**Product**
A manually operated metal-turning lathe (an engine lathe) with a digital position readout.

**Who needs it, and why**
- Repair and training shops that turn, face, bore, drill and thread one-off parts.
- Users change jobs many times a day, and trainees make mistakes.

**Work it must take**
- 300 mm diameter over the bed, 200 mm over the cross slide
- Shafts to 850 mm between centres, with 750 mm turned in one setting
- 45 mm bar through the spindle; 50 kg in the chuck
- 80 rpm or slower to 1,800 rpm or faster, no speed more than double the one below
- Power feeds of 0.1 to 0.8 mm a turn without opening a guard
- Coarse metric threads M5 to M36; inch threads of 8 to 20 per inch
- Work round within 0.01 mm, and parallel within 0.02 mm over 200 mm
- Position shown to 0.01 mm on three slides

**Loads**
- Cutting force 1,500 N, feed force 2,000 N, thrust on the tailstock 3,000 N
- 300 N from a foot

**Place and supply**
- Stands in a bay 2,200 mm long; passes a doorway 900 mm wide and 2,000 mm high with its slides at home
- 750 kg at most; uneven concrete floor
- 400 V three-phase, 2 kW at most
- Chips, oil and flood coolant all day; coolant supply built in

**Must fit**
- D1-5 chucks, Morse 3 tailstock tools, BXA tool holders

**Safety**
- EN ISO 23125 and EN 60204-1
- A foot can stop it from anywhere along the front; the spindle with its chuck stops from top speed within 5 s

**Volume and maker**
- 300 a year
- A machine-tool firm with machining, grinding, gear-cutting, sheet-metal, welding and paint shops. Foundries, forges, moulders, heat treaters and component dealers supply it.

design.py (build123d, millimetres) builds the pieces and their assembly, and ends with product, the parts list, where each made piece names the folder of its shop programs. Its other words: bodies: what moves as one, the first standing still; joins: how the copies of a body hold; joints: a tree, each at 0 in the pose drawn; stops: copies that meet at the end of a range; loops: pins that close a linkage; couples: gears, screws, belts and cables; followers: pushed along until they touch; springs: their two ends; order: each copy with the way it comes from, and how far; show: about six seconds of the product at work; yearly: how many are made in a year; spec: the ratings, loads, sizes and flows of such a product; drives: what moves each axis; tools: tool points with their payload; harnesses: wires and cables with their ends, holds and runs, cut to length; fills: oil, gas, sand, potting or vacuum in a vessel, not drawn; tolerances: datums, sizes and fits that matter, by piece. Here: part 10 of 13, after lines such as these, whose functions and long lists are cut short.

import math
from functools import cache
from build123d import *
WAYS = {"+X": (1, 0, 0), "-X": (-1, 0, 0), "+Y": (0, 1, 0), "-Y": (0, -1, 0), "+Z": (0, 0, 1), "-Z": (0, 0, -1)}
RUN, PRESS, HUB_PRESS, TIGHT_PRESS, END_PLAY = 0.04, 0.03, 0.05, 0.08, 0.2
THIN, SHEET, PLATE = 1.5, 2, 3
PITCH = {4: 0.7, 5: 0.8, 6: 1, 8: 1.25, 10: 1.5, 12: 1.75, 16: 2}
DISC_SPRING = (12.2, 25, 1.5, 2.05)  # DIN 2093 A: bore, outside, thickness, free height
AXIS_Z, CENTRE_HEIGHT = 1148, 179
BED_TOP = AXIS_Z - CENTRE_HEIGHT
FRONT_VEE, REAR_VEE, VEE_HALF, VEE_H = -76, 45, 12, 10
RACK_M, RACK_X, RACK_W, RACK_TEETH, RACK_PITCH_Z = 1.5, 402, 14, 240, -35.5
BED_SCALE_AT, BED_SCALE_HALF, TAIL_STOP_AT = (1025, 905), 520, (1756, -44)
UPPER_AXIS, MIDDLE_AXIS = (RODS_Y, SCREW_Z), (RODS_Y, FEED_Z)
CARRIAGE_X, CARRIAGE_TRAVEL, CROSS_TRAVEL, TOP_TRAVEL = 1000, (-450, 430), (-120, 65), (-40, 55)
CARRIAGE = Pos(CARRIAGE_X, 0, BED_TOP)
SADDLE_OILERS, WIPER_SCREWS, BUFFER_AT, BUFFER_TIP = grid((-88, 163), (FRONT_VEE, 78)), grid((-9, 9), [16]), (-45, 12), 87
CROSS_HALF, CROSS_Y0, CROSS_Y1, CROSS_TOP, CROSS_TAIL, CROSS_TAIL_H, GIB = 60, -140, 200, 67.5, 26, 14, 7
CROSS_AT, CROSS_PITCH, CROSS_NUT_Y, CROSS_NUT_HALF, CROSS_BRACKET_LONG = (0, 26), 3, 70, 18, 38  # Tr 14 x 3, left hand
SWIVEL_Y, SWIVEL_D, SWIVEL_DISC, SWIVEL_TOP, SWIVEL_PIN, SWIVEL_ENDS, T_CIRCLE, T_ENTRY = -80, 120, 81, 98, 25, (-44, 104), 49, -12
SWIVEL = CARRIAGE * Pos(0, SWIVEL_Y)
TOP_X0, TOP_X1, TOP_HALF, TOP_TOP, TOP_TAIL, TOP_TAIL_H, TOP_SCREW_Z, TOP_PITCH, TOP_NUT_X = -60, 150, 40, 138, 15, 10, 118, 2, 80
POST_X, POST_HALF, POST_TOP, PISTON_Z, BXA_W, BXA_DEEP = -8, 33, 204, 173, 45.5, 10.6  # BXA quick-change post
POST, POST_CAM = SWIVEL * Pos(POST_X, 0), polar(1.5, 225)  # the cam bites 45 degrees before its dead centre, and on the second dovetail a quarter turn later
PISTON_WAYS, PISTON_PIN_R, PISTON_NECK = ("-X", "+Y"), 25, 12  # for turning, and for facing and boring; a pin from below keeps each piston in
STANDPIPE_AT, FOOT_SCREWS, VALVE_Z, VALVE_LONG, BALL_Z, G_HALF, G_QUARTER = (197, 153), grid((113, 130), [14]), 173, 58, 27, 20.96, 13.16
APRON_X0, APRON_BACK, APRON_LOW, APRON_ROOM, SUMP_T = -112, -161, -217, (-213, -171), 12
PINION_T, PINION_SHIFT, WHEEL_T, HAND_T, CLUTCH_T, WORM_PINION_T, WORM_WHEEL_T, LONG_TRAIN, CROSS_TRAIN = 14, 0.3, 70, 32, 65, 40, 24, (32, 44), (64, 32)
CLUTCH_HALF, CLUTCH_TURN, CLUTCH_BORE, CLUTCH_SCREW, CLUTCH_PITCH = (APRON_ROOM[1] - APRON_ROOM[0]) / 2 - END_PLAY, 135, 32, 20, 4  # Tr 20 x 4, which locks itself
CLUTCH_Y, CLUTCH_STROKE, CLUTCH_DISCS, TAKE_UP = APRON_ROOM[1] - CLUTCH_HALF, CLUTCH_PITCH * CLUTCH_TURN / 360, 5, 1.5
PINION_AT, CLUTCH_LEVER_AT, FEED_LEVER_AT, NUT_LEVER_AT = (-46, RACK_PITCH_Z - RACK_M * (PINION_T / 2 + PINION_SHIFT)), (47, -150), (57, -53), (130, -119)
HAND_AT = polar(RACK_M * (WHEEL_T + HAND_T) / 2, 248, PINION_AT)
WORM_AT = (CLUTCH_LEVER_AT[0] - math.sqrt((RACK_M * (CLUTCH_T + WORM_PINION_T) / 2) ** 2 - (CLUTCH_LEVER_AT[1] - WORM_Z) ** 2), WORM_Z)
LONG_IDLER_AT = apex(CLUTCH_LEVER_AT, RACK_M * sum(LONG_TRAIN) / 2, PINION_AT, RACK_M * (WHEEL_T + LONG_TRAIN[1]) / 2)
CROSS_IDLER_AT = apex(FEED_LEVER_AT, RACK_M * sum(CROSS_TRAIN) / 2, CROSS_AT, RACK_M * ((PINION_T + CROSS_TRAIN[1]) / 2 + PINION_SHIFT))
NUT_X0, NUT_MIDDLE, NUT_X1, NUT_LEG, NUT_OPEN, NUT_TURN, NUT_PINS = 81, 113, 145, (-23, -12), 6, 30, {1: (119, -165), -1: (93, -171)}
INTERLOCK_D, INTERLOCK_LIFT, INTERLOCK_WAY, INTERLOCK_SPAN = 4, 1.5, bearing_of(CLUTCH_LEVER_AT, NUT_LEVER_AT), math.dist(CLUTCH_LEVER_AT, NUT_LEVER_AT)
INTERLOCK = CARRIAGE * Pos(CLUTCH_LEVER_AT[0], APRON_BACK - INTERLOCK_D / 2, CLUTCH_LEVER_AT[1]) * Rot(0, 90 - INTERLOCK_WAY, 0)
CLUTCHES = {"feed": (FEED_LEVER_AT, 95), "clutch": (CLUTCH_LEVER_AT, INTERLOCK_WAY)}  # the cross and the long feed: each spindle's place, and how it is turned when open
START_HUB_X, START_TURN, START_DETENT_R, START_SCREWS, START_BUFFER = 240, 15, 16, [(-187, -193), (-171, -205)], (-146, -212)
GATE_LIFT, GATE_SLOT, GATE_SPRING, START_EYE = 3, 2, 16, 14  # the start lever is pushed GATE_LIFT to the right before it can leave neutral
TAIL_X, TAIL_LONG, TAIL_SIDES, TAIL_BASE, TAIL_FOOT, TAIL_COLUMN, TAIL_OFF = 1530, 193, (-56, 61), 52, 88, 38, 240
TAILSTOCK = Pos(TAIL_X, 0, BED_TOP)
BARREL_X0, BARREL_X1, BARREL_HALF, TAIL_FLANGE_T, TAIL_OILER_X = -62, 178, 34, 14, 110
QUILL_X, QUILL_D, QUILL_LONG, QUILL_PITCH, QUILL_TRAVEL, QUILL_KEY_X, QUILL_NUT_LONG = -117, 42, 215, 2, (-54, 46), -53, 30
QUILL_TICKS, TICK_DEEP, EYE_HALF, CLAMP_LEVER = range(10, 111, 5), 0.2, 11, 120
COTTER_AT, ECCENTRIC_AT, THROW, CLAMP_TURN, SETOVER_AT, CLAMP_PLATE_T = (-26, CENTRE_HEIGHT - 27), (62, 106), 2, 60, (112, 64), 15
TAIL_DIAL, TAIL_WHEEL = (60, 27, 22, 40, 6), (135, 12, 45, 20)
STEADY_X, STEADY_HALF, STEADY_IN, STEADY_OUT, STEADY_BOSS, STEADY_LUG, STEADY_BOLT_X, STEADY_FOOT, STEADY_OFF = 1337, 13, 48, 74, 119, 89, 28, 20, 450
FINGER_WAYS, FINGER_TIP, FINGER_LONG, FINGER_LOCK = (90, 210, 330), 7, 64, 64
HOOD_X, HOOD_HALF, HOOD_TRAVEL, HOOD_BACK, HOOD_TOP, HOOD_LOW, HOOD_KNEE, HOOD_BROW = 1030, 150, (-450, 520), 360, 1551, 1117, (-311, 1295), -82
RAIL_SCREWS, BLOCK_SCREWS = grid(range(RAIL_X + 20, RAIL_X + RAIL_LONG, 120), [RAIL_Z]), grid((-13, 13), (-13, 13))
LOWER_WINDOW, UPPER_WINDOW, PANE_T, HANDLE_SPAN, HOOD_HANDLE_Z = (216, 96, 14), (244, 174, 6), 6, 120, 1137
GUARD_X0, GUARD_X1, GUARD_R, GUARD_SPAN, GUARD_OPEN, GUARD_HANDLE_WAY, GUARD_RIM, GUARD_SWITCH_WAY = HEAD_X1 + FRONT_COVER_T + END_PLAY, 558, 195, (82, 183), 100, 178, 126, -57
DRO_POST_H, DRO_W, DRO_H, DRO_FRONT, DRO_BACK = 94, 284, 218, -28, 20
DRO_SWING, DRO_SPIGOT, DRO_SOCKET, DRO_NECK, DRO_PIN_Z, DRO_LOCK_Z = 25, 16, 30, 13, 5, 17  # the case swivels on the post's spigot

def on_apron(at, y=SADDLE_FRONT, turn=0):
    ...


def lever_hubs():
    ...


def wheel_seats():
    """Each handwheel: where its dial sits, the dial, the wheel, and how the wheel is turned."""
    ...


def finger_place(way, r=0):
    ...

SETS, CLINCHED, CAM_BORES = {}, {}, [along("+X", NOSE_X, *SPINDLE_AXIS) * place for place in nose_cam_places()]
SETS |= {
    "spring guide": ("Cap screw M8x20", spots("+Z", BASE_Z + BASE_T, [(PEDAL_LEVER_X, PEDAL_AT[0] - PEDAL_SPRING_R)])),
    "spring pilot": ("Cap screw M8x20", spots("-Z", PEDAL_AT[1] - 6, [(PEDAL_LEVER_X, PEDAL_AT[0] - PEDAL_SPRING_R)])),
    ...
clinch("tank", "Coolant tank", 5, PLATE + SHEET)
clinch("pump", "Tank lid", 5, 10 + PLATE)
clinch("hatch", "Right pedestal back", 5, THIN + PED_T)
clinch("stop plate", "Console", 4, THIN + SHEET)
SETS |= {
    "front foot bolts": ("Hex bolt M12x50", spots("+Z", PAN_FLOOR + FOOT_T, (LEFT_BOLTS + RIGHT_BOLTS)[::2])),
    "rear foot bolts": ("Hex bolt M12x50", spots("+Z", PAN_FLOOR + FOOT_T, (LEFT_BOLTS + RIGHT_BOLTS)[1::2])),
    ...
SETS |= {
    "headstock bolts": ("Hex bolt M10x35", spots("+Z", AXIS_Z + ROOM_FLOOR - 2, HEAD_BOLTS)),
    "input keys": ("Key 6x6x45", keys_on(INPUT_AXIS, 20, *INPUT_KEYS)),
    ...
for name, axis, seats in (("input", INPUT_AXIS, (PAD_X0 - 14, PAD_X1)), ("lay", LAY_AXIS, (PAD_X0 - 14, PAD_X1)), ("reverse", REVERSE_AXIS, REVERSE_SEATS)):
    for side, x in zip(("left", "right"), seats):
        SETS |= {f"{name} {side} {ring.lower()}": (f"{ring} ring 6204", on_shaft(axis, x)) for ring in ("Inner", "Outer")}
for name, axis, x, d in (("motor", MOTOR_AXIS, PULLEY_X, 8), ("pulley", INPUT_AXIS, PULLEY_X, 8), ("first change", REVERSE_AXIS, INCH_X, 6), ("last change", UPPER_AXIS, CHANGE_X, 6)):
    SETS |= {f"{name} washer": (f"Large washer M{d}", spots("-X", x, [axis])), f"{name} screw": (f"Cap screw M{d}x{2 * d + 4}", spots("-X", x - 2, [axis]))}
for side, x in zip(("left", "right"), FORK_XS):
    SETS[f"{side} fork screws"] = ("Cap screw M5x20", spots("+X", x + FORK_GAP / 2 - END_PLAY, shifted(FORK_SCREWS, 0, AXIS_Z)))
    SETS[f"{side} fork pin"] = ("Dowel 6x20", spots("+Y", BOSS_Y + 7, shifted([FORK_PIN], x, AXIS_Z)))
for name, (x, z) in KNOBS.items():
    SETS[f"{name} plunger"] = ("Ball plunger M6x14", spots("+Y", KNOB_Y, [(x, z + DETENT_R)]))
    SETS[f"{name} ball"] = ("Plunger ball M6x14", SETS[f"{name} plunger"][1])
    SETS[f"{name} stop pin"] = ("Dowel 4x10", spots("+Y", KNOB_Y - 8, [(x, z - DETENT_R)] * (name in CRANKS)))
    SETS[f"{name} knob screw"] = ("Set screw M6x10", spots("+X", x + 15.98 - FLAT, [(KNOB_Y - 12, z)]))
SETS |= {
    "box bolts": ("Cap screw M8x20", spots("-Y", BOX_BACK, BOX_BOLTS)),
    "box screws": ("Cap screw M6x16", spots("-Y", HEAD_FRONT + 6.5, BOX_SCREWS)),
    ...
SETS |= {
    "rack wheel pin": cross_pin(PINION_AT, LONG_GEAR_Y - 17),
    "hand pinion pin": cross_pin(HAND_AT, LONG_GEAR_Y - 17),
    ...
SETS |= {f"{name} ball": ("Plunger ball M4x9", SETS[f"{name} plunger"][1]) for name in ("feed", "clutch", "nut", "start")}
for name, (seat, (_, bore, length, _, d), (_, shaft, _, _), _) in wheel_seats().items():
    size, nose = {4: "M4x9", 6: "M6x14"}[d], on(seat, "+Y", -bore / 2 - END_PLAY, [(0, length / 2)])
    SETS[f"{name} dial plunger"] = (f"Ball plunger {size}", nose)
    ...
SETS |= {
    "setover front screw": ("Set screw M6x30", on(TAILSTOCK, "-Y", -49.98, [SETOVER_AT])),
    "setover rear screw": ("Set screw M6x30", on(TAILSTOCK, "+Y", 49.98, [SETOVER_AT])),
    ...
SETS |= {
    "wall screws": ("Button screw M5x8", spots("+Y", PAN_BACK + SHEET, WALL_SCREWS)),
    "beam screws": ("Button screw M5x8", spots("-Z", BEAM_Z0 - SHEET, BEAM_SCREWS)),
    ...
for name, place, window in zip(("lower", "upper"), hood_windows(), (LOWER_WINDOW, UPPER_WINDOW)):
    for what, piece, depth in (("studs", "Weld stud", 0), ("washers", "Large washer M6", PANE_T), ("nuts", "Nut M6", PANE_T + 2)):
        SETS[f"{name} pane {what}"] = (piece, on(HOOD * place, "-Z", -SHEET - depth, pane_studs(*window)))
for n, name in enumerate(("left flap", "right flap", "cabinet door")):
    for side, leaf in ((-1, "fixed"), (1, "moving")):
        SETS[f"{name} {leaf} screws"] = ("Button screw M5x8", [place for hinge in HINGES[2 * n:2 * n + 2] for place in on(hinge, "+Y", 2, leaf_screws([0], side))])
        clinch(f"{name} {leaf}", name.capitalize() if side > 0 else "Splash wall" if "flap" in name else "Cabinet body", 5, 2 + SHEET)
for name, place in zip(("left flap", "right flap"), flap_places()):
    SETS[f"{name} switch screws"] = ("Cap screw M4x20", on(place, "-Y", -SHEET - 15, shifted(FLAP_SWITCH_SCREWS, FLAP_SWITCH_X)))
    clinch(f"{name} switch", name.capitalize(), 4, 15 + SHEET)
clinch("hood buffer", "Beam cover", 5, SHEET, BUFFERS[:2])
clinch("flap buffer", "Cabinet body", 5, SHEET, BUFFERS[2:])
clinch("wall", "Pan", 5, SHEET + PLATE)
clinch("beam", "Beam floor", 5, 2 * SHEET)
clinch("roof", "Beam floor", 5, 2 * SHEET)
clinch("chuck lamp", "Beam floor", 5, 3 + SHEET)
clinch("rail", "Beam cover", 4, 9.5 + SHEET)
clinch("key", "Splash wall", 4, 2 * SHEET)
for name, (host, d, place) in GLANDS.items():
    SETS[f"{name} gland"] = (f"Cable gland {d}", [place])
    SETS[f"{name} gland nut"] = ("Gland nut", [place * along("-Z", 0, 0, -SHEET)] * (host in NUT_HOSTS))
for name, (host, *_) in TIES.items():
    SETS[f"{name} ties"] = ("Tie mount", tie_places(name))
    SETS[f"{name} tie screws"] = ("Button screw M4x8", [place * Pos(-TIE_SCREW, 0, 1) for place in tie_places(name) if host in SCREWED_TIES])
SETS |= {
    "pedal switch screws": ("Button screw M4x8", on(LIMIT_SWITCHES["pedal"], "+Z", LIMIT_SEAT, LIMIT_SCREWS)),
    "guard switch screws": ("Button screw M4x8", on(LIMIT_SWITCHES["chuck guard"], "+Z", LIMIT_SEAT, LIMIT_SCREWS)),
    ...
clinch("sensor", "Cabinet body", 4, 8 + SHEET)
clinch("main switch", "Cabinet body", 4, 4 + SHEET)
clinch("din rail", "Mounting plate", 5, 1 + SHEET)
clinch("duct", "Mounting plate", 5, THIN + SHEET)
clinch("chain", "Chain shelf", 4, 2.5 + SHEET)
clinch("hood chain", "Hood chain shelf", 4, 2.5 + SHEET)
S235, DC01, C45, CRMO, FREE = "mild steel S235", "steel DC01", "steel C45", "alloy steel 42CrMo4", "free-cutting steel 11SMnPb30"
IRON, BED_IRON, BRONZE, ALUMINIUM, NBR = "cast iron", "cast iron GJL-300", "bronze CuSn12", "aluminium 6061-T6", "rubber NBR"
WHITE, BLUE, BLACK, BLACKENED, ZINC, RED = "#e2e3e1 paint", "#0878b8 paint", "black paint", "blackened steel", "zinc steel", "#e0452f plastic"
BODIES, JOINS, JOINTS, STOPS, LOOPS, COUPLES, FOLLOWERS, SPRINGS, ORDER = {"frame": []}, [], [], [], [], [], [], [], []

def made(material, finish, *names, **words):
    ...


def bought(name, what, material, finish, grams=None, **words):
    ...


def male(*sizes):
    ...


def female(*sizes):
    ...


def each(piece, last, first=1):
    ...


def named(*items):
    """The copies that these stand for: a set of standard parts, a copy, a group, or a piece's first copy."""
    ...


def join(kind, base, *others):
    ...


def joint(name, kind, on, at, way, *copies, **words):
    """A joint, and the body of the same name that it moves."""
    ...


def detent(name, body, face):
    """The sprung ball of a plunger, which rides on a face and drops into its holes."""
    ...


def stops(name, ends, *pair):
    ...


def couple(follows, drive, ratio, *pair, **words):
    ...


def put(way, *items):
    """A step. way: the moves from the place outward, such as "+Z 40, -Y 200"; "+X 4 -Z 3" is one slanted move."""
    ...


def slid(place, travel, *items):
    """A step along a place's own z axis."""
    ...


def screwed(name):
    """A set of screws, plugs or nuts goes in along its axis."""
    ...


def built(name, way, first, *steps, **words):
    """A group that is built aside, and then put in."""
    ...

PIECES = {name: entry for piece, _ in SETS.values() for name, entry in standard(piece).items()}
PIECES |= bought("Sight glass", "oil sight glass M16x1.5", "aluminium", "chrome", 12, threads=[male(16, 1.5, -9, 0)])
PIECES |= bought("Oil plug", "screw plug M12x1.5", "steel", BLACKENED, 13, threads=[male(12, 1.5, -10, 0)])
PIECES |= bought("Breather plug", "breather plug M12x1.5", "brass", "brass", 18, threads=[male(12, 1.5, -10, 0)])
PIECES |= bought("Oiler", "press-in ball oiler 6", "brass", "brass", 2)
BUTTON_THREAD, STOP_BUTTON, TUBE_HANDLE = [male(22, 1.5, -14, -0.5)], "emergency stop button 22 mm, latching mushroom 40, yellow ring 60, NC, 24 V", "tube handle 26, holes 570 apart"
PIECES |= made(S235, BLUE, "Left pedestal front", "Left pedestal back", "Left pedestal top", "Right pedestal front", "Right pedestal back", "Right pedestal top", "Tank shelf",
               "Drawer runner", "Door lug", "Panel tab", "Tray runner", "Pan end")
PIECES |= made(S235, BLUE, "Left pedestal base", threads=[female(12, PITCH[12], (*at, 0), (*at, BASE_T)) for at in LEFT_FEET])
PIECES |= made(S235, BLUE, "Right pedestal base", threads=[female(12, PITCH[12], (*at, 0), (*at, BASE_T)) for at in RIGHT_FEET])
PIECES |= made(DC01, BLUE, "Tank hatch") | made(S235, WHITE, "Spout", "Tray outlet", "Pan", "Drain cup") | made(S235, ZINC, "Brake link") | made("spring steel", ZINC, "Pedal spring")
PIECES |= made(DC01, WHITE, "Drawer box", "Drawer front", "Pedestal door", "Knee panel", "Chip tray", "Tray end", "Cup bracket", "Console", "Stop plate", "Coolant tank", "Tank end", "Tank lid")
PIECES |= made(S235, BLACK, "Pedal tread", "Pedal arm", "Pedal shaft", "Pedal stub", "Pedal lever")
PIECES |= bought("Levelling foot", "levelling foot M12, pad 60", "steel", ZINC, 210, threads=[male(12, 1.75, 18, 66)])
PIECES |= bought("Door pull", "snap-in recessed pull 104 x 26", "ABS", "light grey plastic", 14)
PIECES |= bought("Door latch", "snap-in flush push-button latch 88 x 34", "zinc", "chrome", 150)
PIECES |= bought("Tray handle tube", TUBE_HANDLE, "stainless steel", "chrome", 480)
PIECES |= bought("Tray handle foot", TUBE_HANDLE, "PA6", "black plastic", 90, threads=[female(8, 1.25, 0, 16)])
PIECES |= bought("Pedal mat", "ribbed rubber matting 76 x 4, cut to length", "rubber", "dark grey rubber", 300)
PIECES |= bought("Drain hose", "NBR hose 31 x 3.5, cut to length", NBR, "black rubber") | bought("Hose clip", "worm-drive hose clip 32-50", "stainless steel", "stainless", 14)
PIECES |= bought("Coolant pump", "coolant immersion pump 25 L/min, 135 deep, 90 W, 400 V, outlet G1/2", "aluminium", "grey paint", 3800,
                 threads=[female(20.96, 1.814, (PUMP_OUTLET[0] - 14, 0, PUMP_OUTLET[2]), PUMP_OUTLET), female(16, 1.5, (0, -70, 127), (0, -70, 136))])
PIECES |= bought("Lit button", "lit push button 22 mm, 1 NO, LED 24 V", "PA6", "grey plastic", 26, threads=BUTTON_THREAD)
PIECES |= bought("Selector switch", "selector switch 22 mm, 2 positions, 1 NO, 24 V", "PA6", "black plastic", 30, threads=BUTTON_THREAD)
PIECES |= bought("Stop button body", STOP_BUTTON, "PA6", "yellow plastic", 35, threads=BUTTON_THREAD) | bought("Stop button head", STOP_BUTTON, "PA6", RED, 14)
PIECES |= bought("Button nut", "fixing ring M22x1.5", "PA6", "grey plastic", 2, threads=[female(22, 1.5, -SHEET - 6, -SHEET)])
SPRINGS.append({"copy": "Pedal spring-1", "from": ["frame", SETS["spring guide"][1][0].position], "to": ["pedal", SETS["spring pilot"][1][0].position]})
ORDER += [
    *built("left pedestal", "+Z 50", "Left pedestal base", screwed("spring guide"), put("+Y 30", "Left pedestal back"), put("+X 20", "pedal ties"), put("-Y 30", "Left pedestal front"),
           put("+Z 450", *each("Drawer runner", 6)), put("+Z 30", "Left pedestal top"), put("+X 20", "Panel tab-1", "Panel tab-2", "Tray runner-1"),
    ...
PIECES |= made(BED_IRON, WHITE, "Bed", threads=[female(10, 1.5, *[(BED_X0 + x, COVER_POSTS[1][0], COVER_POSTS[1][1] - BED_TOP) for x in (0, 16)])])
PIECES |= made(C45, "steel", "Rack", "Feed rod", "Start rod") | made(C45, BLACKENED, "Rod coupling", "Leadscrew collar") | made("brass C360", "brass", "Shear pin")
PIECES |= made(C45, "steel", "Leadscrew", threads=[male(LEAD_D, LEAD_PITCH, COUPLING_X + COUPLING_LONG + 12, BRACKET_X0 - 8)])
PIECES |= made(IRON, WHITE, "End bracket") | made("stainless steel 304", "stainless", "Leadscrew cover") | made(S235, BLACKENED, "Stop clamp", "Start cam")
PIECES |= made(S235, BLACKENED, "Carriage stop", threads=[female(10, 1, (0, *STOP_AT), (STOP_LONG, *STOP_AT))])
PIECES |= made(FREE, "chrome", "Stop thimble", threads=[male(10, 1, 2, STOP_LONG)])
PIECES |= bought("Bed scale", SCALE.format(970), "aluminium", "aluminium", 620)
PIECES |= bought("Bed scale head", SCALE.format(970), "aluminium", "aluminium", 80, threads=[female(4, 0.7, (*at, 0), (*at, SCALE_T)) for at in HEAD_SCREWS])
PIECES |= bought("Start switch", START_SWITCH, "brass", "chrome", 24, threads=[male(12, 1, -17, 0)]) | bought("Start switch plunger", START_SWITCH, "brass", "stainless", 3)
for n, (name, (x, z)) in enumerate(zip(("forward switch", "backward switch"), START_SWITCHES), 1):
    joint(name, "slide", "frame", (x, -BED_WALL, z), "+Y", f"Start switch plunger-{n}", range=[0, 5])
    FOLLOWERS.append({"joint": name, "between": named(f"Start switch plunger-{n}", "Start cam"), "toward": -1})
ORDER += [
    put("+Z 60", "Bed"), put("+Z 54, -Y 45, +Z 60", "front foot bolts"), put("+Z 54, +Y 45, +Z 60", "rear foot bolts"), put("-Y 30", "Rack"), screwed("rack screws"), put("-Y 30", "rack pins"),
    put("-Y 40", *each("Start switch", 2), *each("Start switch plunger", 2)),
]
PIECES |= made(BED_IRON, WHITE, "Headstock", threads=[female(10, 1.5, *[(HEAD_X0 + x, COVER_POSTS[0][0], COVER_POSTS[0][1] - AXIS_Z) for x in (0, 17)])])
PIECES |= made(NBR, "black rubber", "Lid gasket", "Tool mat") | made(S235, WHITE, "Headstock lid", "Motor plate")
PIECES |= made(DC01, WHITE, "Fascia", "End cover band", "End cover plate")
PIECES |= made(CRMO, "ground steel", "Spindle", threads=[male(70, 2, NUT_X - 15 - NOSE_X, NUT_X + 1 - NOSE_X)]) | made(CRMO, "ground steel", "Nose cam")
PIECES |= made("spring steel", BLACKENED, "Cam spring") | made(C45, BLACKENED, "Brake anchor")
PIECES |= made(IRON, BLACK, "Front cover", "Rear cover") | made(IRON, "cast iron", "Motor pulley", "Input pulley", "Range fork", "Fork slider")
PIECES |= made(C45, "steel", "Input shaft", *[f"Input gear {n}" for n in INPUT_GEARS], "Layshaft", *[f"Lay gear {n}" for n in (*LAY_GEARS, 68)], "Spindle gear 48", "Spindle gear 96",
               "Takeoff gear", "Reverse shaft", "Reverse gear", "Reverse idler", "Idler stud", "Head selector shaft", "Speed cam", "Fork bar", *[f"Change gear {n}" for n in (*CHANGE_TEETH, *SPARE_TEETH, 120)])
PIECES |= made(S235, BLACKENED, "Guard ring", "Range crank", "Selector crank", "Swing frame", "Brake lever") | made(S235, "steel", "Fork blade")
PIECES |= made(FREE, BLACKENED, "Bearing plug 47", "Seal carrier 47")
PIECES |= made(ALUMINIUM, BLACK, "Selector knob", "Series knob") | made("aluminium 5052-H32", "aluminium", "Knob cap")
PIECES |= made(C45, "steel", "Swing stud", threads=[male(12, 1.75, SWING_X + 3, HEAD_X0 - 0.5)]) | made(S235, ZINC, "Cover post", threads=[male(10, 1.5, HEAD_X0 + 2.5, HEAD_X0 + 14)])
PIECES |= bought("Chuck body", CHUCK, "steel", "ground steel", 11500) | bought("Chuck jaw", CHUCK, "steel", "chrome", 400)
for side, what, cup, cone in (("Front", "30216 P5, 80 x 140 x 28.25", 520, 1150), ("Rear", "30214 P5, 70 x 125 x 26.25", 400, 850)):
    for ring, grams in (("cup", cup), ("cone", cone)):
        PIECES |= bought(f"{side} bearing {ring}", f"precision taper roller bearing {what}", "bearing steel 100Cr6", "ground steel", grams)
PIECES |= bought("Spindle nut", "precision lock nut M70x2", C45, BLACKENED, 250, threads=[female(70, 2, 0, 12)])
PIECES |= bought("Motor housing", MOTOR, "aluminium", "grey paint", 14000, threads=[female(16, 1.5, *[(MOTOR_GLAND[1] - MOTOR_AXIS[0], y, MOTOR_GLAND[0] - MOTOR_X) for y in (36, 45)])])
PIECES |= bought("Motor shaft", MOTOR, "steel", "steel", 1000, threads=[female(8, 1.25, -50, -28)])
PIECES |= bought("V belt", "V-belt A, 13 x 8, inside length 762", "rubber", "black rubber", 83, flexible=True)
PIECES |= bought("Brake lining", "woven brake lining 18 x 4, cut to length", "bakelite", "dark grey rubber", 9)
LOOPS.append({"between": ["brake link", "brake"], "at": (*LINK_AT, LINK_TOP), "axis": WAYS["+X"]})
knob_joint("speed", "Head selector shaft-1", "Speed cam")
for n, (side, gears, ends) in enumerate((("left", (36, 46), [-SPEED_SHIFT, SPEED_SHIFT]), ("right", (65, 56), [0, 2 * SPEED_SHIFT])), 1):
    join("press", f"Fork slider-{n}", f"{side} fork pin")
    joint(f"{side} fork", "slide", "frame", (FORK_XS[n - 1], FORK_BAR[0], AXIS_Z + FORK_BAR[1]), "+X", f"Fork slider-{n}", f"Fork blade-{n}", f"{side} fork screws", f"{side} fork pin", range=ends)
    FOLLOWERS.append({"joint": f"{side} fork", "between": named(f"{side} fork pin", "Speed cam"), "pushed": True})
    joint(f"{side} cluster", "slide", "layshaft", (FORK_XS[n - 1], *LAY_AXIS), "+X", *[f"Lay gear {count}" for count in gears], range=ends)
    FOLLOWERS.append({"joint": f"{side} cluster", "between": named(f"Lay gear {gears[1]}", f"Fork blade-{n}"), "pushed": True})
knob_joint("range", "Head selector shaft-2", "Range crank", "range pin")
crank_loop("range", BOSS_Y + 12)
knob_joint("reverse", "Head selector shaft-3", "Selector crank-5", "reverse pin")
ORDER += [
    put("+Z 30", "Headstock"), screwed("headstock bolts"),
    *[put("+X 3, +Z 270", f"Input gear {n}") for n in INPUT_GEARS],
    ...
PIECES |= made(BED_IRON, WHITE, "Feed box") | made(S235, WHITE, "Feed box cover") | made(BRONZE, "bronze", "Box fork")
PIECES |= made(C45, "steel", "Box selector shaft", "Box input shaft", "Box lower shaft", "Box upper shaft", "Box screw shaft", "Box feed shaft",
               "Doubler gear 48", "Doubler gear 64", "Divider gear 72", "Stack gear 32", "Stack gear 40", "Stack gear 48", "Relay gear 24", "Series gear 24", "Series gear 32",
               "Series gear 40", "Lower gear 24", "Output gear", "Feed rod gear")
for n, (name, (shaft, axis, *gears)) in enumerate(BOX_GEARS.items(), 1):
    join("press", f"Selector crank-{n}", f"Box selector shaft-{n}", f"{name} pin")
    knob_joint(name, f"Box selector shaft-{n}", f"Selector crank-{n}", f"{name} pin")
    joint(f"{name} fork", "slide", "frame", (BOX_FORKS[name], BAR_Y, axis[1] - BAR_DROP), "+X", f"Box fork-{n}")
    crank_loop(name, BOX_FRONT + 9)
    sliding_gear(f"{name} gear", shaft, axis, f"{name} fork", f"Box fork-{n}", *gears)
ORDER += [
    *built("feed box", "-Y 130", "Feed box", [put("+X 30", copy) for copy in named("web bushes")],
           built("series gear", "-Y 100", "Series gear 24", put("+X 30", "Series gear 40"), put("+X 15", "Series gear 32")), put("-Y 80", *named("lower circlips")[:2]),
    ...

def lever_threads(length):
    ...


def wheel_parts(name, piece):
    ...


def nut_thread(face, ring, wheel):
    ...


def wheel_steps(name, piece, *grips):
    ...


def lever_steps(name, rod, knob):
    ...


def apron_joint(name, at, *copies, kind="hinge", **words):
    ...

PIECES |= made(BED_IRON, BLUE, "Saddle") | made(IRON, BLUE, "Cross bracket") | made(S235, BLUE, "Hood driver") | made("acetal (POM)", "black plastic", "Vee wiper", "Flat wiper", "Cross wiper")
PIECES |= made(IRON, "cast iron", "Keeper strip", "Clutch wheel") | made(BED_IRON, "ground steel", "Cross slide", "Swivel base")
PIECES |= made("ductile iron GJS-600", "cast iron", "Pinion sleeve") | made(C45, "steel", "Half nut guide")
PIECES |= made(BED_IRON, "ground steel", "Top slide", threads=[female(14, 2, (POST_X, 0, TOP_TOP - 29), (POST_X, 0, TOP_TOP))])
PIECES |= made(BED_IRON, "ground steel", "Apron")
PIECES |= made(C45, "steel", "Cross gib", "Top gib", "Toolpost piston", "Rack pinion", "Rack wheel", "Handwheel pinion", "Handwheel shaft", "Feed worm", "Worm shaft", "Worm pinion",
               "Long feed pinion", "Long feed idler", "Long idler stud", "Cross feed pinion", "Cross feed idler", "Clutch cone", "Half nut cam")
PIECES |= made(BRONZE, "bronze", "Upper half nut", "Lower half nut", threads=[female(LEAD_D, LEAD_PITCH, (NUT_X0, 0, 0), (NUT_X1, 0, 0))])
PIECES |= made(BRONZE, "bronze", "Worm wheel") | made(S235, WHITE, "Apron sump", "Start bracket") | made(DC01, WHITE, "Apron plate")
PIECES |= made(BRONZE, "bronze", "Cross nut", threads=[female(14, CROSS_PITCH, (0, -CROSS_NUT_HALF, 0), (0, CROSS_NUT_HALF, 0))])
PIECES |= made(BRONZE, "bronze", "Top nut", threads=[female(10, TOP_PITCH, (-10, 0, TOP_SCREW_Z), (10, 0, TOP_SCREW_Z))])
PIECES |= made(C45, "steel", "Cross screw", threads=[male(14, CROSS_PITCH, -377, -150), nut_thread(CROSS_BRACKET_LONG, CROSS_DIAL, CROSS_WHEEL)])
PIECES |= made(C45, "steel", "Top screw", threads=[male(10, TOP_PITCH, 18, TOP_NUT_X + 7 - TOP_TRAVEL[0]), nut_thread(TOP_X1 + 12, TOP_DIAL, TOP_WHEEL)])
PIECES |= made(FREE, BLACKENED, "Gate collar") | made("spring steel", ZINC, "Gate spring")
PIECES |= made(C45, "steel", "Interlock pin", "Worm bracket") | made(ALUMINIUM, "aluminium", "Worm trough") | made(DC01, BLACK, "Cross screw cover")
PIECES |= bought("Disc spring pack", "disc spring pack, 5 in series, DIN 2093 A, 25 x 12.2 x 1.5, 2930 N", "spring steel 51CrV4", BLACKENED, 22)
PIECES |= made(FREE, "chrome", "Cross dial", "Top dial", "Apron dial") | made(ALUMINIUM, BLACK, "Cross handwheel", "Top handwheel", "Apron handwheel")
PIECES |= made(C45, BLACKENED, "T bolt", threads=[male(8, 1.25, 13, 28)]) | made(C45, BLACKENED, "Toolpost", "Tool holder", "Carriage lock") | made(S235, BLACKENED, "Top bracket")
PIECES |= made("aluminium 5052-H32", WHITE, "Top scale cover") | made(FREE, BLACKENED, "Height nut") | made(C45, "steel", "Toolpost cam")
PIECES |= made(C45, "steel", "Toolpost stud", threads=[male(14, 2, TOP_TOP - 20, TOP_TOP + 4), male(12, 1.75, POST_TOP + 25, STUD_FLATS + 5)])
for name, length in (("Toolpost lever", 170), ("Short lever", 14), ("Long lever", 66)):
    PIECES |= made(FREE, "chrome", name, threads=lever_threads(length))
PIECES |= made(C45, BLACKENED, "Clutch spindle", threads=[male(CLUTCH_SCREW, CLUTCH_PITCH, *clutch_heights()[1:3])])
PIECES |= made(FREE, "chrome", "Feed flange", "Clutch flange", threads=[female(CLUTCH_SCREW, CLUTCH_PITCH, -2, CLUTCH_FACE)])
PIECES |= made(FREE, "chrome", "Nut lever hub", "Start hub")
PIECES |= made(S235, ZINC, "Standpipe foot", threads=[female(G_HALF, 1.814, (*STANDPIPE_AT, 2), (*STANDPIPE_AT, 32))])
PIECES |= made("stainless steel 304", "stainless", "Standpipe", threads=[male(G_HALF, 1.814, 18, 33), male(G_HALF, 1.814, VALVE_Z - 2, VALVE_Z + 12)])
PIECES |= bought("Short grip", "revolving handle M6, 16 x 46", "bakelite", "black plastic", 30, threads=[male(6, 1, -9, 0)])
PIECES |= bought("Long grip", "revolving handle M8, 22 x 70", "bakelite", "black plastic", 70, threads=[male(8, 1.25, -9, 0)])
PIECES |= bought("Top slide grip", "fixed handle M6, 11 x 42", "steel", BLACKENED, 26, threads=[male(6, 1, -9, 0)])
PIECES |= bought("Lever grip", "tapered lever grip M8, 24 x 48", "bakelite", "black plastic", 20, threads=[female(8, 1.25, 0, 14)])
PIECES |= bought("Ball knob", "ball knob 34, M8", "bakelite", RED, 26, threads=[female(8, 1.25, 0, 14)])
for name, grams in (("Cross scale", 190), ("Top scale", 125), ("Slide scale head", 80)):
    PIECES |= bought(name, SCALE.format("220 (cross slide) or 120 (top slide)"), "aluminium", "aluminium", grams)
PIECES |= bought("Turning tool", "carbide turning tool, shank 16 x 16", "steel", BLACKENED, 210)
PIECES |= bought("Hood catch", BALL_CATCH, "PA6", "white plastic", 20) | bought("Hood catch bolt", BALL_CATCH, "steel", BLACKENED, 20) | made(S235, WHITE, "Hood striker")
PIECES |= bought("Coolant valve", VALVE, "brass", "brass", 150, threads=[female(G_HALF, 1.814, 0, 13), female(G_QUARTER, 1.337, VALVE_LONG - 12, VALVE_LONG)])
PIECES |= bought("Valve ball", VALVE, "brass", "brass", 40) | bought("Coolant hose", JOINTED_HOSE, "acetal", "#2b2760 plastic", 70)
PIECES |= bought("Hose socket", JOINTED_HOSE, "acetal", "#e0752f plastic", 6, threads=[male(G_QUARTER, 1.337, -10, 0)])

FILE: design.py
for base, pin in (("Rack wheel", "rack wheel"), ("Handwheel pinion", "hand pinion"), ("Worm wheel", "worm wheel"), ("Worm pinion", "worm pinion"), ("Half nut cam", "nut cam"),
                  ("Upper half nut", "upper nut"), ("Lower half nut", "lower nut"), ("Clutch spindle-1", "feed stop"), ("Clutch spindle-2", "clutch stop"),
                  ("Nut lever hub", "nut stop"), ("Start hub", "start stop")):
    join("press", base, f"{pin} pin")

WAY_CLEAR = {"cross slide": CROSS_TRAVEL[0], "chuck guard": GUARD_OPEN, "hose": 54}
joint("carriage", "slide", "frame", (CARRIAGE_X, FRONT_VEE, BED_TOP), "+X", "Saddle", *each("Vee wiper", 2), *each("Flat wiper", 2), *each("Keeper strip", 2), "Carriage lock", "lock screw", "Cross bracket",
      "Slide scale head-1", "Bed scale head", "Apron", "Apron sump", "Apron plate", "Pinion sleeve", "Worm bracket", "Long idler stud", "Half nut guide", "Feed flange", "Clutch flange", "Start bracket",
      "Hood driver", "Hood catch", "Standpipe foot", "Standpipe", "Coolant valve", "Hose socket", "Worm trough", "trough screws",
      "sleeve screws", "worm screws", "guide screws", "guide pins", "start screws", "start buffer", "interlock screws", *[f"{name} {what} screws" for name in CLUTCHES for what in ("flange", "jack")],
      "apron glass", "apron filler", "sump screws", "apron screws", "cross idler pin", "saddle buffer", "saddle oilers", "left wiper screws", "right wiper screws", "keeper screws",
      "cross bracket screws", "cross head screws", "driver screws", "catch screws", "standpipe screws", range=CARRIAGE_TRAVEL, after={**WAY_CLEAR, "steady": STEADY_OFF, "tailstock": 24})
joint("cross slide", "slide", "carriage", on_apron(CROSS_AT, 0).position, "+Y", "Cross slide", "Cross gib", "Cross nut", "Cross scale", "cross gib screws", "cross nut screw",
      "cross scale screws", "cross gib nuts", "cross oilers", "Cross wiper", "cross wiper screws", "Cross screw cover", "screw cover screws", "backlash screw", range=CROSS_TRAVEL)
joint("cross screw", "hinge", "carriage", on_apron(CROSS_AT).position, "+Y", "Cross screw", *wheel_parts("cross", "Cross"), "Short grip")
joint("swivel", "hinge", "cross slide", (SWIVEL * Pos(0, 0, CROSS_TOP)).position, "+Z", "Swivel base", *each("T bolt", 2), "swivel nuts", "swivel pin", "Top nut", "Slide scale head-2",
      "top head screws", range=[-90, 90], holds_by=("Swivel base", "Cross slide"), after={"cross slide": 30})
joint("top slide", "slide", "swivel", wheel_seats()["top"][0].position, "+X", "Top slide", "Top gib", "Top bracket", "Top scale", "Top scale cover", "Toolpost", "Toolpost stud",
      *each("Toolpost piston", 2), "piston pins", "top gib screws", "top gib nuts", "top oilers", "top bracket screws", "top scale screws", "top cover screws", "post nut", range=TOP_TRAVEL)
joint("top screw", "hinge", "top slide", wheel_seats()["top"][0].position, "+X", "Top screw", *wheel_parts("top", "Top"), *each("Top slide grip", 2))
# The cam pushes the piston against the holder; the piston is drawn tight and has no slide of its own
joint("post lever", "hinge", "top slide", (POST * Pos(0, 0, POST_TOP)).position, "+Z", "Toolpost cam", "Toolpost lever", "Ball knob-2", range=[0, 166],
      holds_by=("Toolpost cam", "Toolpost piston"))
joint("tool holder", "slide", "top slide", (POST * Pos(-POST_HALF, 0, PISTON_Z)).position, "+Z", "Tool holder", "Turning tool", "tool screws", "height screw", "Height nut",
      range=[0, 55], comes_out=True, holds_by="hand", after={"post lever": 60, "hose": 54})
# Every link of the hose swivels; only the lowest is a joint
joint("hose", "hinge", "carriage", (CARRIAGE * Pos(*STANDPIPE_AT, VALVE_Z + VALVE_LONG)).position, "+Z", "Coolant hose", range=[-71, 175], holds_by=("Coolant hose", "Hose socket"))

joint("valve", "hinge", "carriage", (CARRIAGE * Pos(*STANDPIPE_AT, VALVE_Z + BALL_Z)).position, "-Y", "Valve ball", range=[0, 90], holds_by=("Valve ball", "Coolant valve"))
apron_joint("rack pinion", PINION_AT, "Rack pinion", "Rack wheel", "rack wheel pin")
apron_joint("handwheel", HAND_AT, "Handwheel shaft", "Handwheel pinion", "hand pinion pin", "handwheel circlip", *wheel_parts("apron", "Apron"), "Long grip-1")
joint("worm", "hinge", "carriage", (CARRIAGE_X + WORM_AT[0], *MIDDLE_AXIS), "+X", "Feed worm", "worm key")
apron_joint("worm shaft", WORM_AT, "Worm shaft", "Worm wheel", "Worm pinion", "worm wheel pin", "worm pinion pin", "worm circlip")
apron_joint("long wheel", CLUTCH_LEVER_AT, "Clutch wheel-1", "long thrust")
apron_joint("long pinion", CLUTCH_LEVER_AT, "Long feed pinion", "Clutch cone-1")
apron_joint("long idler", LONG_IDLER_AT, "Long feed idler")
apron_joint("cross wheel", FEED_LEVER_AT, "Clutch wheel-2", "cross back thrust")
apron_joint("cross pinion", FEED_LEVER_AT, "Cross feed pinion", "Clutch cone-2", "cross thrust")
apron_joint("cross idler", CROSS_IDLER_AT, "Cross feed idler")
apron_joint("nut lever", NUT_LEVER_AT, "Nut lever hub", "Half nut cam", "nut cam pin", "nut stop pin", "nut plunger", "Long lever-1", "Lever grip-3", range=[-NUT_TURN, 0],
            holds_by=("nut ball", "Apron"))
detent("nut", "nut lever", "Apron")
for name, side, ends in (("upper", 1, [-NUT_OPEN, 0]), ("lower", -1, [0, NUT_OPEN])):
    joint(f"{name} half nut", "slide", "carriage", on_apron(NUT_PINS[side], APRON_BACK + 10).position, "+Z", f"{name.title()} half nut", f"{name} nut pin", range=ends)
    FOLLOWERS.append({"joint": f"{name} half nut", "between": named(f"{name} nut pin", "Half nut cam"), "pushed": True})
for n, (name, at, face, pressed) in enumerate((("feed", FEED_LEVER_AT, "Feed flange", "cross pinion"), ("clutch", CLUTCH_LEVER_AT, "Clutch flange", "long wheel")), 1):
    apron_joint(f"{name} lever", at, f"Clutch spindle-{n}", f"{name} stop pin", f"{name} plunger", f"{name} spring", f"Short lever-{n}", f"Lever grip-{n}", kind="screw",
                range=[-CLUTCH_TURN, 0], pitch=CLUTCH_PITCH, holds_by=(f"{name} ball", face))
    detent(name, f"{name} lever", face)
    stops(f"{name} lever", [0], face, f"{name} stop pin")
    stops(f"{name} lever", [-CLUTCH_TURN], face, f"Clutch spindle-{n}")  # the hub seats on the flange, whose jack screws so set the springs' force
    # The cone's 0.4 of travel has no slide of its own, so that the disc springs take the whole stroke here
    seat = SETS[f"{name} spring"][1][0]
    SPRINGS.append({"copy": named(f"{name} spring")[0], "from": [f"{name} lever", (seat * Pos(0, 0, CLUTCH_DISCS * DISC_SPRING[3])).position], "to": [pressed, seat.position]})
joint("interlock", "slide", "carriage", (INTERLOCK * Pos(0, 0, INTERLOCK_SPAN / 2)).position, tuple(INTERLOCK.z_axis.direction), "Interlock pin", range=[0, INTERLOCK_LIFT])
FOLLOWERS.append({"joint": "interlock", "between": named("Interlock pin", "Clutch spindle-2", "Nut lever hub"), "pushed": True})
join("press", "Start hub", "Gate collar")
joint("start lever", "turn-slide", "carriage", lever_hubs()["start"].position, "+X", "Start hub", "start stop pin", "start plunger", "start key screw", "Gate collar",
      "Gate spring", "Long lever-2", "Ball knob-1", range={"slide": [0, GATE_LIFT + END_PLAY], "turn": [-START_TURN, START_TURN]}, after={"start lever.slide": GATE_LIFT},
      holds_by=("start stop pin", "Start bracket"))
SPRINGS.append({"copy": "Gate spring-1", "from": ["start lever", (lever_hubs()["start"] * Pos(0, 0, -START_EYE - GATE_SPRING)).position],
                "to": ["carriage", (lever_hubs()["start"] * Pos(0, 0, -START_EYE)).position]})
detent("start", "start lever", "Start bracket")
LOOPS.append({"type": "slot", "between": ["start rod", "start lever"], "at": (lever_hubs()["start"] * Pos(8, 0, 13)).position, "axis": WAYS["+Z"], "along": WAYS["+X"]})
stops("carriage", CARRIAGE_TRAVEL[:1], "Saddle", "Stop thimble")
stops("carriage", CARRIAGE_TRAVEL[1:], "start buffer", "End bracket")
stops("cross slide", CROSS_TRAVEL, "Cross nut", "Saddle")
stops("swivel", (-90, 90), "swivel pin", "Cross slide")
stops("top slide", TOP_TRAVEL[:1], "Top screw", "Top nut")
stops("top slide", TOP_TRAVEL[1:], "Top slide", "Top nut")
stops("tool holder", [0], "Height nut", "Toolpost")
stops("valve", (0, 90), "Valve ball", "Coolant valve")
stops("nut lever", (-NUT_TURN, 0), "Apron", "nut stop pin")
stops("start lever.turn", (-START_TURN, START_TURN), "Start bracket", "start stop pin")
# The cone clutches and the half nuts are drawn open. Shut, they couple the feed rod or the leadscrew to the slides; these couples are left out
couple("rack pinion", "carriage", 360 / (math.pi * RACK_M * PINION_T), "Rack pinion", "Rack")
couple("handwheel", "rack pinion", -WHEEL_T / HAND_T, "Handwheel pinion", "Rack wheel")
couple("long idler", "rack pinion", -WHEEL_T / LONG_TRAIN[1], "Long feed idler", "Rack wheel")
couple("long pinion", "long idler", -LONG_TRAIN[1] / LONG_TRAIN[0], "Long feed pinion", "Long feed idler")
couple("worm", "feed rod", 1, "worm key", "Feed rod")
couple("worm shaft", "worm", 1 / WORM_WHEEL_T, "Worm wheel", "Feed worm")
couple("long wheel", "worm shaft", -WORM_PINION_T / CLUTCH_T, "Clutch wheel-1", "Worm pinion")
couple("cross wheel", "long wheel", -1, "Clutch wheel-2", "Clutch wheel-1")
couple("cross screw", "cross slide", 360 / CROSS_PITCH, "Cross screw", "Cross nut", left=True)
couple("cross idler", "cross screw", PINION_T / CROSS_TRAIN[1], "Cross feed idler", "Cross screw")
couple("cross pinion", "cross idler", -CROSS_TRAIN[1] / CROSS_TRAIN[0], "Cross feed pinion", "Cross feed idler")
couple("top screw", "top slide", 360 / TOP_PITCH, "Top screw", "Top nut")

ORDER += [
    *built("apron", "-Y 160", "Apron", put("+Y 15", "Pinion sleeve"), screwed("sleeve screws"), put("+Z 90", "Rack wheel"), put("+Y 130", "Rack pinion"), put("+Z 60", "rack wheel pin"),
           put("-Z 130", "Handwheel pinion"), put("-Y 70", "Handwheel shaft"), put("-Z 120", "hand pinion pin"), put("+Y 20", "handwheel circlip"),
           built("long idler", "-Y 18, -Z 140", "Long feed idler", put("-Y 30", "Long idler stud")),
           built("long clutch", "+X 4 -Z 3, -Z 125", "Long feed pinion", put("-Y 8", "Clutch cone-1"), put("-Y 12", "Clutch wheel-1"), put("-Y 8", "long thrust")),
           built("cross clutch", "+Z 90", "Cross feed pinion", put("+Y 8", "Clutch cone-2"), put("+Y 12", "Clutch wheel-2"), put("-Y 8", "cross thrust"), put("+Y 8", "cross back thrust")),
           put("-X 4 -Z 2, -Z 70", "Worm pinion"), built("worm shaft", "+Y 120", "Worm shaft", put("+Y 30", "Worm wheel"), put("-Z 30", "worm wheel pin")),
           put("-Z 50", "worm pinion pin"), put("-Y 10", "worm circlip"), put("+Z 12, +Y 60", "Worm bracket"), put("+Y 100", "worm screws"), built("worm", "+Z 45", "Feed worm", put("+X 50", "worm key")),
           put("-Y 15", "Apron plate", "apron glass"), screwed("apron filler"),
           *[built(f"{name} lever", "-Y 100", f"Clutch spindle-{n}", put("+Y 12", f"{name} stop pin", f"{name} plunger", f"{name} ball"), put("+Y 100", f"{name.title()} flange"),
                   put("+Y 75", f"{name} spring")) for n, name in enumerate(CLUTCHES, 1)],
           *[screwed(f"{name} {what} screws") for name in CLUTCHES for what in ("flange", "jack")],
           put("-Z 120", "Half nut cam"), built("nut lever", "-Y 70", "Nut lever hub", put("+Y 12", "nut stop pin", "nut plunger", "nut ball")), put("-Z 120", "nut cam pin"),
           put("+Y 60", "Interlock pin"), put("+Y 60", "interlock screws"),
           built("upper half nut", "+Y 45", "Upper half nut", put("-Y 20", "upper nut pin")), built("lower half nut", "+Y 45", "Lower half nut", put("-Y 20", "lower nut pin")),
           put("+Y 35", "Half nut guide"), screwed("guide screws"), put("+Y 45", "guide pins"), put("+Y 45", "Worm trough"), put("+Y 55", "trough screws"),
           put("-Z 10", "Apron sump"), screwed("sump screws"), put("+X 20", "Start bracket"), screwed("start screws"),
           built("start lever", "+X 30", "Start hub", put("-X 12", "start stop pin", "start plunger", "start ball")),
           *[put("-X 25, -Z 50", item) for item in ("Gate spring", "Gate collar")], put("+X 15", "start buffer")),
    *built("saddle", "-X 3 +Z 2.5, +Z 60", "Saddle", put("-Z 45", "Cross feed idler"), put("-Y 35", "cross idler pin"), put("+X 15", "saddle buffer"),
           put("+Z 30", *each("Vee wiper", 2), *each("Flat wiper", 2), "saddle oilers"), screwed("left wiper screws"), screwed("right wiper screws")),
    screwed("apron screws"), put("+X 340", *each("Keeper strip", 2)), put("-Z 22, -X 120", *named("keeper screws")[:2]), put("-Z 22", *named("keeper screws")[2:]),
    put("+X 340", "Carriage lock"), screwed("lock screw"),
    put("+X 30", *each("Rod coupling", 2)), put("+X 860", "Feed rod"), put("-Z 29", *each("Shear pin", 4, 3)), put("+X 860", "Leadscrew"), put("+Z 29", *each("Shear pin", 2)),
    put("-Y 60", "Start cam"), put("+X 930", "Start rod"), screwed("start cam screw"), screwed("start key screw"),
    put("+X 80", "End bracket"), screwed("bracket bolts"), screwed("bracket oilers"), put("+X 25", "Leadscrew collar"), put("-Y 40", "collar pin"),
    put("-Y 2, +X 1420", "Leadscrew cover"), screwed("cover screws"),
    *lever_steps("feed", "Short lever-1", "Lever grip-1"), *lever_steps("clutch", "Short lever-2", "Lever grip-2"), *lever_steps("nut", "Long lever-1", "Lever grip-3"),
    *lever_steps("start", "Long lever-2", "Ball knob-1"), *wheel_steps("apron", "Apron", "Long grip-1"),
    *built("cross nut", "+Z 40", "Cross nut", screwed("backlash screw")),
    put("-Y 385", "Cross screw"), put("-Y 100", "cross inner thrust"), put("-Y 95", "Cross bracket"), screwed("cross bracket screws"),
    *built("cross slide", "+Y 340", "Cross slide", screwed("cross oilers"), put("-Y 10", "Cross wiper"), screwed("cross wiper screws"),
           *[{**put("-Z 60", f"T bolt-{n}"), "turn": {"at": SWIVEL.position, "axis": WAYS["+Z"], "angle": T_ENTRY + angle}} for n, angle in ((1, 90), (2, -90))]),
    put("+Y 350", "Cross gib"), put("-X 90", "cross gib screws"), put("-X 60", "cross gib nuts"), screwed("cross nut screw"),
    put("+Y 20", "Cross screw cover"), screwed("screw cover screws"), *wheel_steps("cross", "Cross", "Short grip"),
    put("+X 20", "Cross scale", "Slide scale head-1"), screwed("cross scale screws"), screwed("cross head screws"), put("+Y 30", "Bed scale", "Bed scale head"), screwed("bed scale screws"),
    *built("swivel", "+Z 30", "Swivel base", put("-Z 15", "swivel pin"), put("+Z 20", "Top nut")), screwed("swivel nuts"),
    put("-X 215", "Top slide"), put("-X 235", "Top gib"), screwed("top gib screws"), screwed("top gib nuts"), screwed("top oilers"), put("+X 140", "Top screw"),
    put("+X 65", "top inner thrust"), put("+X 65", "Top bracket"), screwed("top bracket screws"),
    *wheel_steps("top", "Top", *each("Top slide grip", 2)), put("-Y 20", "Top scale", "Slide scale head-2"), screwed("top scale screws"), screwed("top head screws"),
    put("+Z 40", "Top scale cover"), screwed("top cover screws"),
    *built("toolpost", "+Z 22", "Toolpost", put("+Z 90", "Toolpost stud"), put("+Z 95", "Toolpost cam"), [put(f"{way} 32", f"Toolpost piston-{n}") for n, way in enumerate(PISTON_WAYS, 1)],
           put("-Z 32", "piston pins")),
    put("+Z 16", "post nut"), *lever_steps("post", "Toolpost lever", "Ball knob-2"),
    *built("tool holder", "+Z 60", "Tool holder", put("-X 20", "Turning tool"), screwed("tool screws"), built("height screw", "+Z 16", "height screw", put("-Z 50", "Height nut"))),
    put("-X 15", "Hood driver"), screwed("driver screws"), put("-X 25", "Hood catch", "Hood catch bolt"), screwed("catch screws"),
    put("+X 15", "Standpipe foot"), screwed("standpipe screws"), put("+Z 18", "Standpipe"), put("+Z 15", "Coolant valve", "Valve ball"), put("+Z 12", "Hose socket", "Coolant hose"),
    *built("carriage stop", "+X 40, +Z 12, -Y 90", "Carriage stop", put("-X 60", "Stop thimble")), put("-Z 2, -Y 40", "Stop clamp"), screwed("stop screws"),
]

# Tailstock and steady
PIECES |= made(BED_IRON, WHITE, "Tailstock base", "Tailstock body") | made(IRON, WHITE, "Steady base", "Steady top") | made(CRMO, "ground steel", "Quill")
PIECES |= made(BRONZE, "bronze", "Quill nut", threads=[female(16, QUILL_PITCH, 0, QUILL_NUT_LONG)])
PIECES |= made(C45, "steel", "Quill screw", threads=[male(16, QUILL_PITCH, 6, 158), nut_thread(BARREL_X1 + TAIL_FLANGE_T, TAIL_DIAL, TAIL_WHEEL)])
PIECES |= bought("Dog screw", "set screw with dog point ISO 4028 M8x20", "steel", BLACKENED, 6, threads=[male(8, 1.25, -16, 0)])
PIECES |= made(FREE, "chrome", "Tailstock flange", "Tailstock dial") | made(ALUMINIUM, BLACK, "Tailstock handwheel") | made("brass C360", "brass", "Quill cotter")
PIECES |= made(C45, BLACKENED, "Clamp eccentric") | made(C45, BLACKENED, "Clamp lever", threads=lever_threads(CLAMP_LEVER))
PIECES |= made(C45, BLACKENED, "Clamp bolt", threads=[male(12, 1.75, -48, -12)]) | made(S235, BLACKENED, "Clamp plate", threads=[female(12, 1.75, -CLAMP_PLATE_T, 0)])
PIECES |= made(BRONZE, "bronze", "Steady finger") | bought("Quill lever", "clamping lever M8x60", "zinc", BLACK, 95, threads=[male(8, 1.25, -60, -30)])
PIECES |= bought("Thumb screw", "thumb screw M8x50, head 30", "steel", "black plastic", 40, threads=[male(8, 1.25, -50, 0)])

join("press", "Tailstock body", "tail oiler")
join("press", "Quill", "Quill nut")
join("press", "Steady base", "steady pin")
BUFFER_X, TAIL_STOP_OUT, LOCK_OUT = CARRIAGE_X + CARRIAGE_TRAVEL[0] + BUFFER_TIP, 16 * 360, 26 * 360
BED_CLEAR = {**WAY_CLEAR, "carriage": CARRIAGE_TRAVEL[0], "tail stop": TAIL_STOP_OUT, "tail lever": CLAMP_TURN}
# The body is set over on its base by two opposed screws, and has no joint for it
joint("tailstock", "slide", "frame", (TAIL_X, REAR_VEE, BED_TOP), "+X", "Tailstock base", "Tailstock body", "Tailstock flange", "setover front screw",
      "setover rear screw", "quill key screw", "quill key nut", "tail oiler", "tail flange screws", range=[BUFFER_X - TAIL_X, TAIL_OFF], comes_out=True,
      after={**BED_CLEAR, "steady": STEADY_OFF, "quill": QUILL_TRAVEL[1]})
joint("tail stop", "screw", "frame", (*TAIL_STOP_AT, BED_TOP), "+Z", "tail stop", range=[0, TAIL_STOP_OUT], pitch=PITCH[8], comes_out=True)
for hub, rod in (("Clutch spindle-1", "Short lever-1"), ("Clutch spindle-2", "Short lever-2"), ("Nut lever hub", "Long lever-1"), ("Start hub", "Long lever-2"),
                 ("Toolpost cam", "Toolpost lever"), ("Clamp eccentric", "Clamp lever")):
    join("glue", hub, rod)  # retaining compound
# The eccentric is drawn at its dead centre; the plate is set on its bolt to bite just before that, where friction holds the lever
joint("tail lever", "hinge", "tailstock", lever_hubs()["tail"].position, "+Y", "Clamp eccentric", "eccentric washer", "eccentric screw", "Clamp lever", "Lever grip-4", range=[0, CLAMP_TURN])
joint("tail clamp", "slide", "tailstock", lever_hubs()["tail"].position, "+Z", "Clamp bolt", "Clamp plate-1", "clamp nut", range=[-THROW / 2, 0])
LOOPS.append({"type": "slot", "between": ["tail clamp", "tail lever"], "at": (lever_hubs()["tail"] * Pos(0, -THROW)).position, "axis": WAYS["+Y"], "along": WAYS["+X"]})
joint("quill", "slide", "tailstock", (TAIL_X, 0, AXIS_Z), "+X", "Quill", "Quill nut", range=QUILL_TRAVEL)
joint("quill lock", "hinge", "tailstock", (TAILSTOCK * Pos(COTTER_AT[0], 0, COTTER_AT[1])).position, "+Y", "Quill lever", "Quill cotter", holds_by=("Quill cotter", "Quill"))
joint("quill screw", "hinge", "tailstock", wheel_seats()["tail"][0].position, "+X", "Quill screw", *wheel_parts("tail", "Tailstock"), "Long grip-2")
# The fingers are set by their thumb screws and locked by set screws; they have no joints
joint("steady", "slide", "frame", (STEADY_X, REAR_VEE, BED_TOP), "+X", "Steady base", *each("Steady finger", 3, 2), *each("Thumb screw", 3, 2), "low finger screws", "steady hinge",
      "steady bolt", "steady pin", "Clamp plate-2", range=[BUFFER_X + STEADY_HALF - STEADY_X, STEADY_OFF], comes_out=True, after={**BED_CLEAR, "tailstock": TAIL_OFF},
      holds_by=("Clamp plate-2", "Bed"))
joint("steady lock", "screw", "steady", (STEADY_X, -STEADY_LUG, AXIS_Z), "+Z", "Thumb screw-4", range=[0, LOCK_OUT], pitch=PITCH[8], comes_out=True)
joint("steady top", "hinge", "steady", (STEADY_X, STEADY_LUG, AXIS_Z), "-X", "Steady top", "Steady finger-1", "Thumb screw-1", "top finger screw", range=[0, 170], holds_by="hand",
      after={"steady lock": LOCK_OUT})
stops("quill", QUILL_TRAVEL, "Quill", "quill key screw")
stops("tailstock", [BUFFER_X - TAIL_X], "Tailstock base", "saddle buffer")
stops("steady", [BUFFER_X + STEADY_HALF - STEADY_X], "Steady base", "saddle buffer")
couple("quill screw", "quill", 360 / QUILL_PITCH, "Quill screw", "Quill nut", left=True)

ORDER += [
    *built("steady", "+X 470", "Steady base", slid(finger_place(FINGER_WAYS[1]), -30, "Steady finger-2"),
           {**slid(finger_place(FINGER_WAYS[2]), -30, "Steady finger-3"), "aside": {"Steady finger-2": finger_place(FINGER_WAYS[1], 20).position}},
           [slid(finger_place(FINGER_WAYS[n - 1]), 52, f"Thumb screw-{n}") for n in (2, 3)], screwed("low finger screws"),
           built("steady top", "+X 35", "Steady top", put("-Z 40", "Steady finger-1"), put("+Z 52", "Thumb screw-1"), screwed("top finger screw")), put("+X 30", "steady hinge"),
           put("+Z 55", "Thumb screw-4"), put("-Z 20", "steady pin"), put("-Z 32", "Clamp plate-2"), screwed("steady bolt")),
    *built("tailstock", "+X 260", "Tailstock body", put("-Z 80", "Clamp bolt"), put("+Y 75", "Clamp eccentric"), put("-Y 12", "eccentric washer"), screwed("eccentric screw"),
           lever_steps("tail", "Clamp lever", "Lever grip-4"), put("-Z 130", "Tailstock base"), screwed("setover front screw"), screwed("setover rear screw"),
           put("-Z 35", "Clamp plate-1"), put("-Z 18", "clamp nut"), put("-Y 40", "Quill cotter"), put("+Y 62", "Quill lever"), screwed("tail oiler"),
           built("quill", "-X 165", "Quill", put("+X 35", "Quill nut")), put("-Z 25", "quill key screw"), screwed("quill key nut"), put("+X 180", "Quill screw"),
           put("+X 75", "tail inner thrust"), put("+X 70", "Tailstock flange"),
           screwed("tail flange screws"), wheel_steps("tail", "Tailstock", "Long grip-2")),
    screwed("tail stop"),
]

# Guards, cabinet and readout
HINGE, RAIL, LOCK, DRO = "butt hinge 60 x 40", "profile rail 15 x 1240 with square blocks", "quarter-turn cabinet lock, hole 22", "three-axis position readout, 24 V, 15 W"
PIECES |= made(DC01, WHITE, "Splash wall", "Right cheek", "Motor guard", "Left flap", "Right flap", "Flap frame", "Beam cover", "Beam floor", "Beam cap", "Hood skin", "Hood side", "Chuck guard",
               "Cabinet body", "Cabinet roof", "Cabinet floor", "Cabinet door", "Door stop")
PIECES |= made(S235, WHITE, "Beam end", "Chuck guard plate") | made("acetal (POM)", "black plastic", "Hood glide") | made("PC", "clear plastic", "Lower pane", "Upper pane")
PIECES |= made(FREE, "chrome", "Readout post")
PIECES |= bought("Hinge fixed leaf", HINGE, "stainless steel", "stainless", 30) | bought("Hinge moving leaf", HINGE, "stainless steel", "stainless", 22)
PIECES |= bought("Door switch", "safety door switch 30 x 88, 2 NC, 24 V", "PA6-GF30", "white plastic", 95, threads=[female(16, 1.5, (0, -15, -17), (0, -15, -26))])
PIECES |= bought("Switch key", "cranked actuator key for a door interlock", "stainless steel", "stainless", 28)
PIECES |= bought("Hood rail", RAIL, "steel", "ground steel", 1750)
PIECES |= bought("Rail block", RAIL, "steel", "steel", 180, threads=[female(4, 0.7, (x, 20, z), (x, 28, z)) for x, z in BLOCK_SCREWS])
PIECES |= bought("Rubber buffer", "rubber buffer 15 x 20, stud M5", "steel and rubber", "black rubber", 8, threads=[male(5, 0.8, -8, 0)])
PIECES |= bought("Bridge handle", "bridge handle, holes 120 apart, M6", "PA6", RED, 60, threads=[female(6, 1, (x, 0, 0), (x, 0, 16)) for x in (-HANDLE_SPAN / 2, HANDLE_SPAN / 2)])
PIECES |= bought("Hood lamp", "LED bar lamp 296, 8 W, 24 V, IP67", "aluminium", "white plastic", 380,
                 threads=[female(5, 0.8, *[(side * (HOOD_HALF - SHEET - x), 0, 0) for x in (0, 10)]) for side in (-1, 1)])
PIECES |= bought("Chuck lamp", "LED spot lamp 5 W, 24 V, IP67", "aluminium", "grey paint", 110)
PIECES |= bought("Cabinet lock", LOCK, "zinc", "chrome", 35, threads=BUTTON_THREAD) | bought("Cabinet lock barrel", LOCK, "zinc", "chrome", 18, threads=[female(5, 0.8, -19.2, -9)])
PIECES |= bought("Cabinet lock tongue", "cranked tongue 33 for a quarter-turn lock, square 8", "steel", ZINC, 14)
PIECES |= bought("Door seal", "self-adhesive closed-cell foam strip 5 x 6, cut to length", "EPDM foam", "black rubber", 8)
PIECES |= bought("Readout case", DRO, "aluminium", "#d5d7da paint", 2300, threads=[female(6, PITCH[6], (0, DRO_SPIGOT / 2, DRO_LOCK_Z), (0, DRO_BACK, DRO_LOCK_Z))])
for name, colour, grams in (("panel", "#9aa4c0", 100), ("screen", "#8fa82c", 90)):
    PIECES |= bought(f"Readout {name}", DRO, "PC", f"{colour} plastic", grams)
